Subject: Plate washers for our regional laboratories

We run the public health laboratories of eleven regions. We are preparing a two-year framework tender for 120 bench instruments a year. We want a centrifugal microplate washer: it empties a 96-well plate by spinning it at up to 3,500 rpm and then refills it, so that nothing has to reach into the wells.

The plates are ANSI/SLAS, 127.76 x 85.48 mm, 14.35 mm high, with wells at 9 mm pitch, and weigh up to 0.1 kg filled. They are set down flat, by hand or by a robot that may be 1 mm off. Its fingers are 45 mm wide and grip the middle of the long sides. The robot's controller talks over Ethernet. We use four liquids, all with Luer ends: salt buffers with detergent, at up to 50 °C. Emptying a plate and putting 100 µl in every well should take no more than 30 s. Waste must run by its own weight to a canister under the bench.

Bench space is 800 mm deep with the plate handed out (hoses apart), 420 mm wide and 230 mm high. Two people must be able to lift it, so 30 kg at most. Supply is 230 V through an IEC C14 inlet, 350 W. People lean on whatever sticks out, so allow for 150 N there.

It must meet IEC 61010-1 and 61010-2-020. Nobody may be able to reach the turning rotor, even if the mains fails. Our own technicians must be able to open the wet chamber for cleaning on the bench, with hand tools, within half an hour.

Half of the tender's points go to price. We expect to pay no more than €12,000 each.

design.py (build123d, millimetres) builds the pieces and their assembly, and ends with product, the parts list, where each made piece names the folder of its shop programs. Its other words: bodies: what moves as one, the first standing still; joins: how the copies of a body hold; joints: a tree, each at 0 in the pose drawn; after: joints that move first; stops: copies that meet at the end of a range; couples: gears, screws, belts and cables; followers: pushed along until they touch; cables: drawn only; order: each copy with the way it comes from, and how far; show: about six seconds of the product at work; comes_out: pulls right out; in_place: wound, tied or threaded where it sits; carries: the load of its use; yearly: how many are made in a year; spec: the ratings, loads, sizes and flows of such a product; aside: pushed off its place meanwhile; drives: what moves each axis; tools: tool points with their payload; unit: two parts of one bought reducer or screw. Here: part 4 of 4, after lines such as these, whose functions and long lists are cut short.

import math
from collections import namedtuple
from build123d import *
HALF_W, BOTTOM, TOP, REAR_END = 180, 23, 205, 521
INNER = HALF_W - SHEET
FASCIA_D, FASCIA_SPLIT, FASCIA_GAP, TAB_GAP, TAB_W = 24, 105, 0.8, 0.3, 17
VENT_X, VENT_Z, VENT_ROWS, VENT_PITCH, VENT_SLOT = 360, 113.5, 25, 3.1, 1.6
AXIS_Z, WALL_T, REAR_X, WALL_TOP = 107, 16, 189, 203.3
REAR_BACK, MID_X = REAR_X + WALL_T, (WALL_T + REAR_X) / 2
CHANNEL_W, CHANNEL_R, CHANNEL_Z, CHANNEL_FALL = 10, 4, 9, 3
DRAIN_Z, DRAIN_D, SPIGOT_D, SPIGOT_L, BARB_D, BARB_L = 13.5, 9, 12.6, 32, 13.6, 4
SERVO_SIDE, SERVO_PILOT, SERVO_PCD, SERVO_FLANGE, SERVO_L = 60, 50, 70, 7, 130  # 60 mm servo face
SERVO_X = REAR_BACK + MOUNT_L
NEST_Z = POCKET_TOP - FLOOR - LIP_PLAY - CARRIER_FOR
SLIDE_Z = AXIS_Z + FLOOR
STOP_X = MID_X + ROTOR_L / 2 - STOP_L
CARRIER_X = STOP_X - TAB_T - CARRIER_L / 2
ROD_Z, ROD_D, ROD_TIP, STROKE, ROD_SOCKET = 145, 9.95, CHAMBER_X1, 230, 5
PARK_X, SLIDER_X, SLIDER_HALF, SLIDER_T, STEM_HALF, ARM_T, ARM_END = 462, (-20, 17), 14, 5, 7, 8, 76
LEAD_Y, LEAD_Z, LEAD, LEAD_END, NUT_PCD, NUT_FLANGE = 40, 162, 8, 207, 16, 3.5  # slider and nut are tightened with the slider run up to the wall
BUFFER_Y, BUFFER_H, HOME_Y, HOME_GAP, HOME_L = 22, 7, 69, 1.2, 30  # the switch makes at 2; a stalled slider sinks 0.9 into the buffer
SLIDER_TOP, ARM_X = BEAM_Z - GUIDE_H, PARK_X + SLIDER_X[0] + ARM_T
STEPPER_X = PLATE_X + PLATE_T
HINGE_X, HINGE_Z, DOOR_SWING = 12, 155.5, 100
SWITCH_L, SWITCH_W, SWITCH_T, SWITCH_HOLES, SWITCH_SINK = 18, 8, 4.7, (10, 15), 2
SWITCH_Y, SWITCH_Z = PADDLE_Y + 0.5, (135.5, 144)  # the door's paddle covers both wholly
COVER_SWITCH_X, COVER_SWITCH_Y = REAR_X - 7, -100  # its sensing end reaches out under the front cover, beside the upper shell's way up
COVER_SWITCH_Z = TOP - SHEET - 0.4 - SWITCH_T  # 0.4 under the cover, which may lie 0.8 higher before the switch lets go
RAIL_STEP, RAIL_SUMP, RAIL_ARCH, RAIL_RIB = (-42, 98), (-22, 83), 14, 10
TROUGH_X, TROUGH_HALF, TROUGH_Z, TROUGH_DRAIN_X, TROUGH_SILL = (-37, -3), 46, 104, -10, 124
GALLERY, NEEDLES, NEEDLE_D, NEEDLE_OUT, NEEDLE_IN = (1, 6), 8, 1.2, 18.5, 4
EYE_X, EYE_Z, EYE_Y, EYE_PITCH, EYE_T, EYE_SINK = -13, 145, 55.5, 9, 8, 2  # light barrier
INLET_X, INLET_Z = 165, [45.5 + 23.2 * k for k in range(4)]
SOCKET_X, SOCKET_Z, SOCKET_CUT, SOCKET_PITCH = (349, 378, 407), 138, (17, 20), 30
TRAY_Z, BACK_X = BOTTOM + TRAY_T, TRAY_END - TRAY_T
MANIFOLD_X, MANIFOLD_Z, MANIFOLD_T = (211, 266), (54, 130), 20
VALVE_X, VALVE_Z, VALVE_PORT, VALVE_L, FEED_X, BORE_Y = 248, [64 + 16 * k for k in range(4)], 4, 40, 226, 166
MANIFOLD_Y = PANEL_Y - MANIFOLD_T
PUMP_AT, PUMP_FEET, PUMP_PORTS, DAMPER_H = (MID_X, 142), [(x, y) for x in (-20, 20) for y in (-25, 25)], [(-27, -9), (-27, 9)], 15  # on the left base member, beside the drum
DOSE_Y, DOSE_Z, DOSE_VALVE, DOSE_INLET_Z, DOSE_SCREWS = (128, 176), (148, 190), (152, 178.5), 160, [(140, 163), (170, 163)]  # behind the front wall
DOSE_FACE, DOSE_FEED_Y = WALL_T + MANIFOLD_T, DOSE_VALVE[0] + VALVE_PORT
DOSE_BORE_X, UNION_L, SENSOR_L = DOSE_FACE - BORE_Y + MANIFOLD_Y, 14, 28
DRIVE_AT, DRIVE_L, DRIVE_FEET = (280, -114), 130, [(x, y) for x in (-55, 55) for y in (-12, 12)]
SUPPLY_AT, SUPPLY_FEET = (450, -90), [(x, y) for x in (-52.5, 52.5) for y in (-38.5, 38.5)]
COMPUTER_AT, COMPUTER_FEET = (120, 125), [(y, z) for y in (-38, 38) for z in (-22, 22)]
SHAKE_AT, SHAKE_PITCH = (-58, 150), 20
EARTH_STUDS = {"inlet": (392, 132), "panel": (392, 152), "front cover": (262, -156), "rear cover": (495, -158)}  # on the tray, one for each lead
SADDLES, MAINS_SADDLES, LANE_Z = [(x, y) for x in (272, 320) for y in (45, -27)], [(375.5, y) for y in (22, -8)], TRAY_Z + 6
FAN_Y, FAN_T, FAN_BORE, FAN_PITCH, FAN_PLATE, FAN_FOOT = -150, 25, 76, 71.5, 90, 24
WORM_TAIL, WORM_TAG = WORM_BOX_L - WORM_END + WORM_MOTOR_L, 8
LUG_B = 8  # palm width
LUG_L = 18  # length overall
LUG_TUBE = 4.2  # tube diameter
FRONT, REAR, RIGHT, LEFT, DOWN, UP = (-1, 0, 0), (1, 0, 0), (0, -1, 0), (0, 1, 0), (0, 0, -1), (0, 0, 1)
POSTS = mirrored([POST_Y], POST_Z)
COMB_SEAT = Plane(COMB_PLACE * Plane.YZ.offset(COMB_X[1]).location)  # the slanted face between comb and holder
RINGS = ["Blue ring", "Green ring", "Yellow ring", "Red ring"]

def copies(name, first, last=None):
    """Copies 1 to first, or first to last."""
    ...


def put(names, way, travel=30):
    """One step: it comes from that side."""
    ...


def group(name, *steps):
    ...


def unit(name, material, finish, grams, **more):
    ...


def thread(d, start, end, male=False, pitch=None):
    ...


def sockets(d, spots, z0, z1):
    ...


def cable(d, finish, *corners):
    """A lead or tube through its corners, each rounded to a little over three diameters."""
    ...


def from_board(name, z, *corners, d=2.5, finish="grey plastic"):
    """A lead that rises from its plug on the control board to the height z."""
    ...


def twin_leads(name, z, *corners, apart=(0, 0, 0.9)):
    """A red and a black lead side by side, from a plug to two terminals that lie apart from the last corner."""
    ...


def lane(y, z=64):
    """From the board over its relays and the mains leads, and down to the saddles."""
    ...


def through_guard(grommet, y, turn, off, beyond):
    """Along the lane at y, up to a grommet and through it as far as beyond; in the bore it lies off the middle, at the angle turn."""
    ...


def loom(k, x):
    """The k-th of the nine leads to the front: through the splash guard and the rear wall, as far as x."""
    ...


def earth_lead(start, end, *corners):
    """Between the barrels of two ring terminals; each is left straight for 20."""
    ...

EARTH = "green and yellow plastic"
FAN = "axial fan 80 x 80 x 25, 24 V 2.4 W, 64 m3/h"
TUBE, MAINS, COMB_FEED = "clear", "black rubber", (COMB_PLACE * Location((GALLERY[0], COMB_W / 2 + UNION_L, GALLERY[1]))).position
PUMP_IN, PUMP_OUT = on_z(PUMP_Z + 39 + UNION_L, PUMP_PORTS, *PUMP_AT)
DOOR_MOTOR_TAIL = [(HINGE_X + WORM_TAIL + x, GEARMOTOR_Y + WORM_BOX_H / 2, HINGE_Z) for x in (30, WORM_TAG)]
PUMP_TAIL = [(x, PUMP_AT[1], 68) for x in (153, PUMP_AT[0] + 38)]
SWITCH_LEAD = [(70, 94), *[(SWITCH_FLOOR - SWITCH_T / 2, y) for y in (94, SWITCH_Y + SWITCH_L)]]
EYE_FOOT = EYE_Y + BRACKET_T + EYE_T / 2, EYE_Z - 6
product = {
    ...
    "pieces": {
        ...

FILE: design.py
        "Drain hose": unit("silicone hose 12 x 16", "silicone", "clear", 25), "Trough hose": unit("silicone hose 6.5 x 10", "silicone", "clear", 12),  # both hoses are supplied 1.5 m long; only their first stretch is drawn and weighed
        "Hose clamp": unit("one-ear hose clamp 8.8-10.5 x 6, stainless", "stainless steel 304", "stainless steel", 0.9),
        "Luer inlet": unit("female Luer bulkhead fitting M6, barb 3 mm, PP", "PP", "clear", 1, threads=[thread(6, (0, 0, 0), (0, 0, -8), True)]),
        **{name: unit("colour code ring for Luer bulkhead", "PA6", name.split()[0].lower() + " plastic", 0.3) for name in RINGS},
        "Microplate": unit("96-well microplate, ANSI/SLAS", "PS", "clear", 60, prop=True),
        "Valve": unit("solenoid valve 2/2, media separated, flange mounted, 24 V 2 W", "PPS-GF40", "black plastic", 40),
        "Dosing valve": unit("fast solenoid valve 2/2, media separated, flange mounted, 24 V 2.5 W, 3 ms", "PPS-GF40", "black plastic", 40),
        "Pressure sensor": unit("miniature pressure sensor 0 to 1 bar, M5 with seal, flush diaphragm, 5 V", "stainless steel 316", "stainless steel", 15, threads=[thread(5, (0, 0, 0), (0, 0, -4.5), True)]),
        "Pump": unit("diaphragm liquid pump 24 V 10 W, 0.3 l/min, brushless with speed input and tacho, built-in pulse damper and relief valve 0.5 bar", "PP", "dark grey plastic", 200),
        "Grommet": unit("rubber grommet for a 20 mm hole, 20 x 15, 1.5 mm panel", "rubber", "black rubber", 1.9, flexible=True),
        "Pump damper": unit("rubber buffer mount 15 x 15 M4, two tapped holes", "rubber", "black rubber", 7, threads=[thread(4, (0, 0, 0), (0, 0, 5)), thread(4, (0, 0, DAMPER_H), (0, 0, DAMPER_H - 5))]),
        "Servo drive": unit("servo drive 100-240 V, 400 W, 2.6 A, 5 A peak, RS-485, safe operating stop with standstill contact", "aluminium", "dark grey paint", 800, threads=sockets(4, DRIVE_FEET, 0, 7)),
        "Power supply": unit("enclosed power supply 24 V 108 W, 4.5 A, 129 x 97 x 30", "aluminium", "aluminium", 340, threads=sockets(3, SUPPLY_FEET, 0, 2)),
        "Line filter": unit("line filter 250 V 6 A, with insulated terminals", "steel", "zinc steel", 150),
        "Brake resistor": unit("aluminium-clad brake resistor 100 ohm 60 W with thermal cut-out", "aluminium", "aluminium", 90),
        "Computer": unit("embedded computer 5 V 7 W, cased, Ethernet and USB", "aluminium", "black paint", 160, threads=sockets(4, COMPUTER_FEET, 0, 9)),
        "Accelerometer": unit("three-axis accelerometer module 5 V, I2C, cased", "aluminium", "black paint", 8),
        "Fan frame": unit(FAN, "PBT-GF30", "black plastic", 44), "Fan rotor": unit(FAN, "PBT-GF30", "dark grey plastic", 30),
        "Mains inlet": unit("IEC power entry module C14 with two-pole switch and T 5 A fuse, 10 A 250 V, screws 67 apart", "PA6", "black plastic", 30),
        "Ethernet socket": unit("RJ45 panel coupler", "ABS", "light grey plastic", 15), "USB socket": unit("USB panel coupler", "ABS", "light grey plastic", 12),
        "Earth terminal": unit("bare ring terminal 2.5 mm2, M4", "copper, tinned", "tin", 1.2),
        "Cover stud": unit("weld stud M4 x 10, ISO 13918 PT, steel 4.8, copper plated", "mild steel S235", "copper plated steel", 0.9, threads=[thread(4, (0, 0, 2), (0, 0, 10), True)]),
        "Panel stud": unit("weld stud M4 x 10, ISO 13918 PT, stainless A2", "stainless steel 304", "stainless steel", 0.9, threads=[thread(4, (0, 0, 2), (0, 0, 10), True)]),
        "Washer": unit("thick washer DIN 7349 M4, 4.3 x 12 x 1.6, stainless A2", "stainless steel 304", "stainless steel", 1.2),
        "Cable saddle": unit("self-adhesive cable saddle, window 40 x 10, nylon", "PA6", "white plastic", 2),
        "Fascia pin": unit("weld pin ISO 13918 UT 5 x 8", "mild steel S235", "steel", 1.3),
    },
    "bodies": {
        "frame": ["Front wall-1"],
        "rotor": ["Rotor-1", "Rotor shaft-1", *copies("Rotor set screw", 4), *copies("Pocket stop", 2), *copies("Stop magnet", 4), *copies("Stop screw", 4), *copies("Bearing inner ring", 2),
                  "Circlip-1", *copies("Hub circlip", 2), "Coupling-1", "Servo shaft-1", "Carrier-2", "Coupler tab-2", *copies("Tab screw", 3, 4), "Microplate-2"],
        "carrier": ["Carrier-1", "Coupler tab-1", *copies("Tab screw", 2), "Microplate-1"],
        "rod": ["Loading rod-1", "Rod cap-1", "Rod magnet-1", "Rod screw-1", "Slider-1", "Carriage-1", *copies("Carriage screw", 4), "Lead nut-1", *copies("Nut screw", 4)],
        "lead screw": ["Lead screw-1"],
        "door": ["Door-1", "Door pin-1", "Pin set screw-1", "Door motor shaft-1", *copies("Door pusher", 2)],
        "fan": ["Fan rotor-1"],
    },
    "joins": [
        *[[f"Frame dowel-{k}", wall, "press"] for k, wall in zip(range(1, 5), ["Front wall-1"] * 2 + ["Rear wall-1"] * 2)],
        *[[name, "Front wall-1", "press"] for name in (*copies("Rail dowel", 2), "Shaft seal-1")],
        *[[name, "Rear wall-1", "press"] for name in ("Shaft seal-2", "Rod seal-1", "Rod bush-1", "Lead screw bush-1", *copies("Beam dowel", 2))],
        *[[name, "Rotor shaft-1", "press"] for name in copies("Bearing inner ring", 2)],
        *[[name, "Rotor shaft-1", "snap"] for name in ("Circlip-1", *copies("Hub circlip", 2))],
        ["Coupling-1", "Rotor shaft-1", "clamp"], ["Coupling-1", "Servo shaft-1", "clamp"],
        *[[f"Stop magnet-{k}", f"Pocket stop-{(k + 1) // 2}", "glue"] for k in range(1, 5)],
        ["Coupler tab-2", "Stop magnet-3", "magnet"],  # with its twin, through the stop's skin
        ["Microplate-1", "Carrier-1", "rests"], ["Rod magnet-1", "Rod cap-1", "glue"], ["Rod cap-1", "Loading rod-1", "glue"],
        *[[name, "Door-1", "press"] for name in ("Door pin-1", *copies("Door pusher", 2))],
        ["Door gasket-1", "Front wall-1", "glue"], ["Drip lip-1", "Front wall-1", "glue"],
        ["Door bush-1", "Hinge block-1", "press"],
        *[[name, "Comb-1", "glue"] for name in copies("Needle", NEEDLES)],
        ["Drain hose-1", "Drain spigot-1", "press"], ["Trough hose-1", "Trough fitting-1", "clamp"], ["Hose clamp-1", "Trough hose-1", "clamp"],
        *[[name, "Tray-1", "press"] for name in copies("Clinch nut", 2) + copies("Clinch nut", 15, 17) + copies("Stud", 8) + copies("Standoff", 4)],
        *[[name, "Tray-1", "glue"] for name in copies("Cable saddle", 6)],
        *[[name, "Connector panel-1", "press"] for name in copies("Clinch nut", 3, 6) + copies("Socket nut", 8)],
        ["Panel stud-1", "Connector panel-1", "weld"], ["Cover stud-1", "Front cover-1", "weld"], ["Cover stud-2", "Rear cover-1", "weld"],
        *[[name, "Fan bracket-1", "press"] for name in copies("Clinch nut", 7, 12)],
        *[[name, "Splash guard-1", "press"] for name in copies("Clinch nut", 13, 14)], *[[name, "Splash guard-1", "snap"] for name in copies("Grommet", 2)],
        *[[f"Post magnet-{k}", f"Fascia post-{k}", "glue"] for k in range(1, 9)],
        *[[f"Post magnet-{k + 1}", "Upper fascia-1" if z > FASCIA_SPLIT else "Lower fascia-1", "magnet"] for k, (y, z) in enumerate(POSTS)],
        *[[f"Fascia pin-{k}", "Lower fascia-1" if k % 2 else "Upper fascia-1", "weld"] for k in range(1, 5)],  # stud welds
        *[[name, "Lower fascia-1", "weld"] for name in copies("Fascia tongue", 2)],  # spot welds
        *[[name, "Front cover-1", "glue"] for name in copies("Blank", 3)],
    ],
    "joints": [
        {"name": "spin", "type": "hinge", "on": "frame", "moves": "rotor", "at": [MID_X, 0, AXIS_Z], "axis": [1, 0, 0]},
        {"name": "door", "type": "hinge", "on": "frame", "moves": "door", "at": [HINGE_X, 0, HINGE_Z], "axis": [0, 1, 0], "range": [0, DOOR_SWING]},
        {"name": "load", "type": "slide", "on": "frame", "moves": "rod", "at": [PARK_X, 0, SLIDER_TOP], "axis": [-1, 0, 0], "range": [0, STROKE], "after": {"door": DOOR_SWING}},
        {"name": "carrier", "type": "slide", "on": "rotor", "moves": "carrier", "at": [CARRIER_X, 0, SLIDE_Z], "axis": [-1, 0, 0], "range": [0, STROKE - ROD_TIP + STOP_X], "after": {"door": DOOR_SWING}, "comes_out": True},
        {"name": "lead screw", "type": "hinge", "on": "frame", "moves": "lead screw", "at": [STEPPER_X, LEAD_Y, LEAD_Z], "axis": [1, 0, 0]},
        {"name": "fan", "type": "hinge", "on": "frame", "moves": "fan", "at": [VENT_X, FAN_Y, VENT_Z], "axis": [0, 1, 0]},
    ],
    "stops": [{"joint": "load", "at": 0, "between": ["Slider-1", "Buffer-2"]}, {"joint": "load", "at": STROKE, "between": ["Slider-1", "Buffer-1"]},
              *[{"joint": "door", "at": end, "between": ["Door-1", "Front wall-1"]} for end in (0, DOOR_SWING)], {"joint": "carrier", "at": 0, "between": ["Coupler tab-1", "Pocket stop-1"]}],
    "couples": [{"follows": "lead screw", "drive": "load", "ratio": 360 / LEAD, "between": ["Lead screw-1", "Lead nut-1"], "unit": True}],
    "followers": [{"joint": "carrier", "between": ["Coupler tab-1", "Rod cap-1", "Loading rod-1"], "toward": -1}],  # no spring: the rod's magnet keeps the tab on its cap with 7 N
    "drives": [
        {"joint": "spin", "by": ["Servo-1", "Servo shaft-1"], "rated": 1.27, "peak": 1.9, "speed": 3500 * 6, "brake": False},  # the peak is the drive's torque limit; the load has 40 times the motor's inertia and rings at 90 Hz on the coupling, so a 20 Hz loop levels it, within 0.2 degrees; the carrier's play takes 0.3
        {"joint": "load", "by": ["Stepper-1", "Lead screw-1"], "rated": 50, "peak": 90, "speed": 80, "brake": False},
        {"joint": "door", "by": ["Door gearbox-1", "Door motor shaft-1"], "rated": 0.5, "peak": 0.65, "speed": 144, "brake": False},  # the worm holds it without current
    ],
    "tools": [{"on": "Carrier-1", "at": [CARRIER_X, 0, SLIDE_Z + NEST_Z], "payload_kg": 0.1}],
    # Supply rails
    #   100-240 V, 350 W: inlet with T 5 A fuse and switch > line filter > servo drive (2.6 A, 5 A peak; 160 W at the steepest ramp) and power supply, in three-core leads
    #   earth: inlet > a stud of its own on the tray; panel and each cover have their own lead; the walls are screwed to the tray in bare threads
    #   24 V, 4.5 A: power supply > control board, plug "supply", fused at 4 A
    #   5 V, 2 A (logic, computer, encoders, accelerometer, pressure sensor): converter on the control board
    #   24 V for the stepper and, through a converter, 12 V, 0.4 A for the door motor: both behind the move relay
    # Loads and inputs, each with a plug and a lead of its own. Plugs of one series and pin count have the same supply on the same pin; stepper, door motor, pump and pressure sensor fit their own sockets only
    #   servo, its encoder and the brake resistor: servo drive; the drive's RS-485, spin enable and standstill contact: plug "drive"
    #   stepper, set to 1.5 A a phase: stepper driver, plug "stepper"; its encoder: plug "encoder"
    #   door motor, 0.3 A, limited to 0.4 A at its stops: H-bridge, plug "door motor"; its encoder, which tells that it is fully open: plug "door encoder"
    #   four inlet valves and the dosing valve, 0.1 A each: a MOSFET each, plugs "valve 1" to "valve 4" and "dosing valve"; fan, 0.1 A: plug "fan"
    #   pump, 0.4 A, with its speed input and tacho: plug "pump"; pressure sensor: plug "pressure". The pump's speed holds the pressure, the dosing valve's open time
    #   sets the dose (1 ms is 0.3 ul a well), and a pressure that doesn't build or doesn't fall tells of an empty bottle or blocked needles
    #   door, cover and rod switches: plugs "door switch 1", "door switch 2", "cover switch" and "home"
    #   light barrier: plugs "emitter" and "receiver"; accelerometer: plug "shake"; computer: plug "computer", and on to the panel's sockets
    # Interlock: two force-guided relays, each fed through the other's break contact, so that a welded contact stops the machine. There is no stop button
    #   spin relay: needs both door switches, the cover switch and the rod parked. One door switch feeds its coil and the other grounds it; the controller reads each, and refuses to spin unless both let go
    #   at the last opening. The servo levels the rotor before this relay drops. Without it the drive brakes and stays in safe operating stop: it holds the rotor level, and cuts the torque if that turns
    #   move relay: needs the drive's standstill contact. Without it stepper and door motor have no supply, and the worm locks the door
    "cables": [
        cable(5, MAINS, (392, 144.5, 82), (392, 120, 82), (432, 120, 92), (432, 120, 55)),
        cable(3, EARTH, (364, 144.5, 82), (364, 132, 82), (364, 132, TRAY_Z + LUG_TUBE / 2), (EARTH_STUDS["inlet"][0] - LUG_L + LUG_B / 2, 132, TRAY_Z + LUG_TUBE / 2)),
        earth_lead(1, 4, (351, 148, 56)),
        earth_lead(2, 5, (210, -156, 50), (210, -117, 78), (40, -117, 78), (40, -155, 100), (170, -155, 100), (170, -135, 150), (134, -135, 150)),  # each cover's lead has a loop that lets it lift 250
        earth_lead(3, 6, (461, -158, 65), (508, -166, 65), (508, -166, 110), (415, -166, 110), (415, -110, 150), (504, -110, 150), (504, -150, 170)),
        cable(5, MAINS, (467, 100, 55), (467, 100, 100), (379, 90, 100), (379, 90, LANE_Z), (379, -45, LANE_Z), (379, -66, 90), (395, -102, 90), (395, -102, 45)),
        cable(5, MAINS, (455, 100, 55), (455, 100, 92), (372, 98, 92), (372, 98, LANE_Z), (372, -45, LANE_Z), (372, -112, 115), (353, -112, 115)),
        cable(5, "orange plastic", (300, -112, 143), (300, -112, 172), (300, -36, 172), (300, -36, 117)),
        cable(5, "green plastic", (335, -112, 143), (335, -112, 172), (SERVO_X + SERVO_L - 15, -36, 172), (SERVO_X + SERVO_L - 15, -36, 117)),
        cable(4, "white plastic", (270, -112, 143), (270, -112, 165), (270, -72, 165), (270, -72, 40)),
        from_board("supply", 80, (395, -65, 80), (395, -65, 45), d=4, finish="red plastic"),
        from_board("drive", 70, (420, -112, 70), (353, -112, 70), d=4),
        *twin_leads("fan", 88, (420, -162, 88), (400, -162, 88)),
        from_board("shake", *lane(-33, 68), (240, -33, LANE_Z), (240, *SHAKE_AT), (REAR_BACK + 8, *SHAKE_AT)),
        from_board("cover switch", *lane(-39, 72), (232, -39, LANE_Z), *[(x, COVER_SWITCH_Y, COVER_SWITCH_Z + SWITCH_T / 2) for x in (232, COVER_SWITCH_X + SWITCH_L)]),
        from_board("stepper", 70, (498, LEAD_Y, 110), (498, LEAD_Y, LEAD_Z - 21.15), d=4),
        from_board("encoder", 70, (510, LEAD_Y, 115), (510, LEAD_Y, LEAD_Z - 15)),
        from_board("home", LEAD_Z, (ARM_X + HOME_GAP + HOME_L, HOME_Y, LEAD_Z)),
        from_board("computer", 65, (505, 110, 65), (505, 110, COMPUTER_AT[1] - 30), d=4),
        *[cable(4, "blue plastic", (BACK_X - 25, y, SOCKET_Z), (x, y, SOCKET_Z), (x, INNER - 28, SOCKET_Z)) for x, y in zip(SOCKET_X, (94, 112, 130))],
        *[lead for k, z in enumerate(VALVE_Z) for lead in twin_leads(f"valve {k + 1}", *through_guard("valves", 52.5 + 3.4 * k, 90 * (3, 2, 0, 1)[k], 3.8, 97), *[(VALVE_X, MANIFOLD_Y - VALVE_L - y, z) for y in (10, 0)])],
        from_board("receiver", *loom(0, EYE_X), (EYE_X, EYE_FOOT[0], 76), (EYE_X, *EYE_FOOT)),
        *[from_board(f"door switch {k}", *loom(k, 140), *[(x, y, z) for x, y in SWITCH_LEAD]) for k, z in enumerate(SWITCH_Z, 1)],
        from_board("door encoder", *loom(3, 150), *DOOR_MOTOR_TAIL),
        *twin_leads("door motor", *loom(4, 156), *DOOR_MOTOR_TAIL, apart=(0, 0, WORM_TAG)),
        *twin_leads("dosing valve", *loom(5, 170), *[(DOSE_FACE + VALVE_L + x, *DOSE_VALVE) for x in (30, 0)]),
        from_board("pressure", *loom(6, 50), (DOSE_BORE_X, DOSE_FEED_Y, 80), (DOSE_BORE_X, DOSE_FEED_Y, DOSE_Z[0] - SENSOR_L)),
        *twin_leads("pump", *loom(7, 153), *PUMP_TAIL), from_board("pump", *loom(8, 160), *[Vector(p) + (7 * k, 0, 4) for p, k in zip(PUMP_TAIL, (1, 0))]),
        from_board("emitter", *lane(-28), (225, -28, LANE_Z), (210, -50, 66), (210, -104, 66), (EYE_X, -104, 66), (EYE_X, -EYE_FOOT[0], 76), (EYE_X, -EYE_FOOT[0], EYE_FOOT[1])),
        # liquid tubes, FEP 4 x 2.5: inlets to valves, manifold to pump, pump to dosing valve, and on to the comb. Only the sucking side lies behind the rear wall
        *[cable(4, TUBE, (INLET_X, INNER - 14.5, z), (INLET_X, 127, (z + to) / 2), (FEED_X, 127, to), (FEED_X, MANIFOLD_Y - UNION_L, to)) for z, to in zip(INLET_Z, VALVE_Z)],
        cable(4, TUBE, *[(VALVE_X + VALVE_PORT, BORE_Y, MANIFOLD_Z[1] + z) for z in (UNION_L, 40)], (VALVE_X + VALVE_PORT, PUMP_IN[1], 170), (220, PUMP_IN[1], 130), (*PUMP_IN[:2], 130), PUMP_IN),
        cable(4, TUBE, PUMP_OUT, (PUMP_OUT[0], DOSE_FEED_Y, DOSE_INLET_Z), (DOSE_FACE + UNION_L, DOSE_FEED_Y, DOSE_INLET_Z)),
        cable(4, TUBE, *[(x, y, DOSE_VALVE[1]) for x, y in ((DOSE_BORE_X, DOSE_Y[0] - UNION_L), (DOSE_BORE_X, 99), (COMB_FEED.X, 99))], (COMB_FEED.X, 68, COMB_FEED.Z), COMB_FEED),
    ],
    "order": [
        # rear wall, with what is pressed into it
        {"put": ["Rear wall-1"]},
        put(["Shaft seal-2", "Rod seal-1", *copies("Frame dowel", 3, 4)], FRONT), put(["Rod bush-1", "Lead screw bush-1", "Buffer-1"], REAR), put(copies("Beam dowel", 2), UP),
        {"put": ["Drum O-ring-2"], "in_place": "opened"},
        put(copies("Base member", 2), FRONT), put(copies("Frame screw", 5, 8), REAR, 40),
        group("rotor", {"put": ["Rotor-1"]}, put("Rotor shaft-1", REAR, 200), put("Hub circlip-1", FRONT), put("Hub circlip-2", REAR, 45),
              put(copies("Rotor set screw", 2), UP, 50), put(copies("Rotor set screw", 3, 4), DOWN, 50),
              *[step for k, way in ((1, UP), (2, DOWN)) for step in (
                  group(f"stop {k}", {"put": [f"Pocket stop-{k}"]}, put(copies("Stop magnet", 2 * k - 1, 2 * k), REAR)), put(f"@stop {k}", way), put(copies("Stop screw", 2 * k - 1, 2 * k), way, 40))],
              *[step for k, way in ((1, UP), (2, DOWN)) for step in (
                  group(f"carrier {k}", {"put": [f"Carrier-{k}"]}, put(f"Coupler tab-{k}", REAR), put(copies("Tab screw", 2 * k - 1, 2 * k), REAR), put(f"Microplate-{k}", way)), put(f"@carrier {k}", FRONT, 160))]),
        put("@rotor", FRONT, 220), put(["Bearing inner ring-2", "Bearing outer ring-2"], REAR, 40), put("Circlip-1", REAR),
        # front wall and its bearing
        group("front", {"put": ["Front wall-1"]}, put(["Shaft seal-1", *copies("Frame dowel", 2)], REAR), put([*copies("Rail dowel", 2), "Door gasket-1", "Drip lip-1"], FRONT), {"put": ["Drum O-ring-1"], "in_place": "opened"},
              group("dosing", {"put": ["Dosing block-1"]}, put(["Dosing valve-1", "Barb-7"], REAR), put(copies("Valve screw", 9, 10), REAR, 45), put("Barb-8", RIGHT), put("Pressure sensor-1", DOWN)),
              put("@dosing", REAR), put(copies("Dosing screw", 2), REAR, 45)),
        put("@front", FRONT, 40), put(copies("Frame screw", 4), FRONT, 40),
        put(["Bearing inner ring-1", "Bearing outer ring-1"], FRONT), put("Wave washer-1", FRONT), group("cap", {"put": ["Bearing cap-1"]}, put("Cap O-ring-1", REAR)), put("@cap", FRONT), put(copies("Cap screw", 2), FRONT),
        # drum
        group("sump", {"put": ["Lower shell-1"]}, put(copies("Seal cord", 2), UP), put("Spigot O-ring-1", FRONT), put("Drain spigot-1", FRONT), put(copies("Spigot screw", 4), FRONT)),
        put("@sump", DOWN, 110), put(copies("Ledge screw", 6), DOWN), put("Upper shell-1", UP, 110), put(copies("Flange screw", 8), UP),
        put(copies("Foot", 4), DOWN), put(copies("Pump damper", 4), UP), put(copies("Damper screw", 4), DOWN), put("Pump-1", LEFT, 80), put(copies("Pump screw", 4), UP),
        # door, rail and comb: all go on, and come off, from the front
        put(copies("Door switch", 2), FRONT), put(copies("Switch screw", 4), FRONT),
        group("door", {"put": ["Door-1"]}, put("Door pin-1", RIGHT), put(copies("Door pusher", 2), REAR),
              group("hinge", {"put": ["Hinge block-1"]}, put("Door bush-1", LEFT)), put("@hinge", RIGHT),
              group("door motor", {"put": ["Door gearbox-1", "Door motor-1", "Door motor tags-1", "Door motor shaft-1"]}, put("Door motor bracket-1", RIGHT), put(copies("Gear motor screw", 4), RIGHT)), put("@door motor", LEFT, 40), put("Pin set screw-1", DOWN)),
        put("@door", FRONT, 100), put(copies("Ear screw", 2) + copies("Bracket screw", 2), FRONT),
        group("rail", {"put": ["Loading rail-1"]}, put("Trough fitting-1", DOWN, 20)), put("@rail", FRONT),
        *[step for k, side, way in ((1, "Right", RIGHT), (2, "Left", LEFT)) for step in (
            group(f"eye {k}", {"put": [f"{side} eye bracket-1"]}, put(f"Light barrier-{k}", way), put(copies("Eye screw", 2 * k - 1, 2 * k), way)), put(f"@eye {k}", FRONT))],
        put(copies("Rail screw", 4), FRONT),
        put("Comb holder-1", FRONT), put(copies("Holder screw", 2), FRONT),
        group("comb", {"put": ["Comb-1"]}, put(copies("Needle", NEEDLES), -COMB_SEAT.y_dir), put("Barb-1", LEFT), put("Plug-1", RIGHT)), put("@comb", -COMB_SEAT.z_dir), put(copies("Comb screw", 2), -COMB_SEAT.z_dir),
        put(copies("Fascia post", 8), FRONT), put(copies("Post magnet", 8), FRONT),
        # rotor drive and loader
        put("Motor mount-1", REAR), put("Coupling-1", REAR, 60), put(["Servo-1", "Servo shaft-1"], REAR, 40), put(copies("Servo screw", 4), REAR, 110),
        put("Accelerometer-1", REAR), put(copies("Accelerometer screw", 2), REAR),
        put("Cover switch-1", UP), put(copies("Switch screw", 5, 6), UP),

        group("loader", {"put": ["Loader beam-1"]}, put(["Profile rail-1", "Carriage-1"], DOWN), put(copies("Guide screw", 9), DOWN),
              {**put(copies("Guide screw", 10, 11), DOWN), "aside": {"Carriage-1": [-80, 0, 0]}}),
        group("rod", {"put": ["Rod cap-1"]}, put("Rod magnet-1", REAR), put("Loading rod-1", REAR)), put("@rod", REAR, 40),
        put("@loader", UP, 70), put(copies("Beam screw", 2), UP),
        group("screw drive", {"put": ["Stepper-1", "Lead screw-1"]}, put("Motor plate-1", FRONT, 280), put(copies("Stepper screw", 4), FRONT), put("Buffer-2", FRONT), put("Home switch-1", REAR, 60), put("Home switch nut-1", FRONT),
              group("slider", {"put": ["Slider-1"]}, put("Lead nut-1", REAR), put(copies("Nut screw", 4), REAR)), put("@slider", FRONT, 270)),
        put("@screw drive", REAR, 80), put(copies("Carriage screw", 4), DOWN, 45), put(copies("Plate screw", 2), UP), put("Rod screw-1", REAR, 50),
        # tray and connector panel
        group("tray", {"put": ["Tray-1"]}, put(copies("Clinch nut", 2), LEFT, 10), put(copies("Clinch nut", 15, 17), UP), put(copies("Stud", 8) + copies("Standoff", 4), DOWN), put(copies("Foot", 5, 6), DOWN), put(copies("Foot nut", 2), UP),
              put(["Line filter-1", "Brake resistor-1", *copies("Earth terminal", 4), "Power supply-1", "Control board-1", "Servo drive-1", *copies("Cable saddle", 6)], UP),
              put(copies("Nut", 4) + copies("Earth nut", 4) + copies("Board screw", 4), UP),
              put(copies("Supply screw", 4) + copies("Floor screw", 4), DOWN), put("Computer-1", FRONT), put(copies("Back screw", 3, 6), REAR),
              group("fan", {"put": ["Fan bracket-1"]}, put(copies("Clinch nut", 7, 10), LEFT), put(copies("Clinch nut", 11, 12), UP), put(["Fan frame-1", "Fan rotor-1"], RIGHT), put(copies("Fan screw", 4), RIGHT, 40)),
              group("guard", {"put": ["Splash guard-1"]}, put(copies("Clinch nut", 13, 14), UP), put(copies("Grommet", 2), RIGHT)),
              put("@fan", UP), put("@guard", UP), put(copies("Floor screw", 5, 8), DOWN)),
        put("@tray", DOWN, 200), put(copies("Tray screw", 4), DOWN), put(copies("Back screw", 2), REAR),
        group("panel", {"put": ["Connector panel-1"]}, put(copies("Clinch nut", 3, 6) + copies("Socket nut", 8) + ["Panel stud-1"], RIGHT), put("Washer-1", RIGHT), put("Earth terminal-5", RIGHT), put("Earth nut-5", RIGHT),
              put(["Mains inlet-1", "Ethernet socket-1", *copies("USB socket", 2), *[name + "-1" for name in RINGS]], LEFT, 40), put(copies("Socket screw", 8) + copies("Luer inlet", 4), LEFT), put(copies("Inlet nut", 4), RIGHT),
              group("manifold", {"put": ["Valve manifold-1"]}, put(copies("Valve", 4) + copies("Barb", 2, 5), RIGHT), put(copies("Valve screw", 8), RIGHT, 45), put("Barb-6", UP), put(copies("Plug", 2, 5), FRONT), put("Plug-6", DOWN)),
              put("@manifold", RIGHT), put(copies("Manifold screw", 4), LEFT)),
        put("@panel", LEFT, 70), put(copies("Floor screw", 9, 11), DOWN),
        # hoses, covers and fascias
        put("Drain hose-1", FRONT, 40), group("trough drain", {"put": ["Trough hose-1"]}, put("Hose clamp-1", UP, 15)), put("@trough drain", DOWN, 16),
        group("front cover", {"put": ["Front cover-1"]}, put("Cover stud-1", DOWN), put(copies("Blank", 3), LEFT), put("Washer-2", DOWN), put("Earth terminal-6", DOWN), put("Earth nut-6", DOWN)), put("@front cover", UP, 190),
        group("rear cover", {"put": ["Rear cover-1"]}, put("Cover stud-2", DOWN), put("Washer-3", DOWN), put("Earth terminal-7", DOWN), put("Earth nut-7", DOWN)), put("@rear cover", UP, 190),
        put(copies("Cover screw", 7), RIGHT), put(copies("Cover screw", 8, 15), LEFT),
        group("lower fascia", {"put": ["Lower fascia-1"]}, put(copies("Fascia tongue", 2), REAR), put(["Fascia pin-1", "Fascia pin-3"], REAR)), put("@lower fascia", FRONT, 200),
        group("upper fascia", {"put": ["Upper fascia-1"]}, put(["Fascia pin-2", "Fascia pin-4"], REAR)), put("@upper fascia", FRONT, 200),
    ],
    "show": [
        {"move": {"door": DOOR_SWING}, "seconds": 0.7}, {"move": {"load": 212}, "seconds": 2.7}, {"move": {"load": 0}, "seconds": 2.7},
        {"move": {"door": 0}, "seconds": 0.7}, {"move": {"spin": 1440, "fan": 1440}, "seconds": 1.4},
    ],
    "carries": [{"on": ["Loading rail-1"], "newtons": 150}],  # a hand leans on it
    "spec": {
        "size": [None, 365, TOP], "grams": 27000, "volts": 230, "watts": 350,
        "mates": [["Motor plate-1", "NEMA 17"], ["Motor mount-1", "PCD 70"]],
        "loads": [{"on": "Rotor-1", "newtons": 93, "way": [0, 0, 1], "at": [MID_X, 0, SLIDE_Z]}, {"joint": "spin", "newton_metres": 1.9}, {"joint": "door", "newton_metres": 0.65}],  # 15 g of dry mismatch at 3500 rpm (the wells are empty by 1000 rpm, where 70 g is allowed); the drives' peaks
        "flows": [{"of": "water", "bar": 0, "in": [MID_X, 0, CHANNEL_Z + 12], "out": [-10, 0, DRAIN_Z], "bore": 8},
                  {"of": "water", "bar": 0, "in": [TROUGH_DRAIN_X, 0, TROUGH_Z - 4], "out": [TROUGH_DRAIN_X, 0, RAIL_SUMP[1] - 18], "bore": 4}],
    },
}
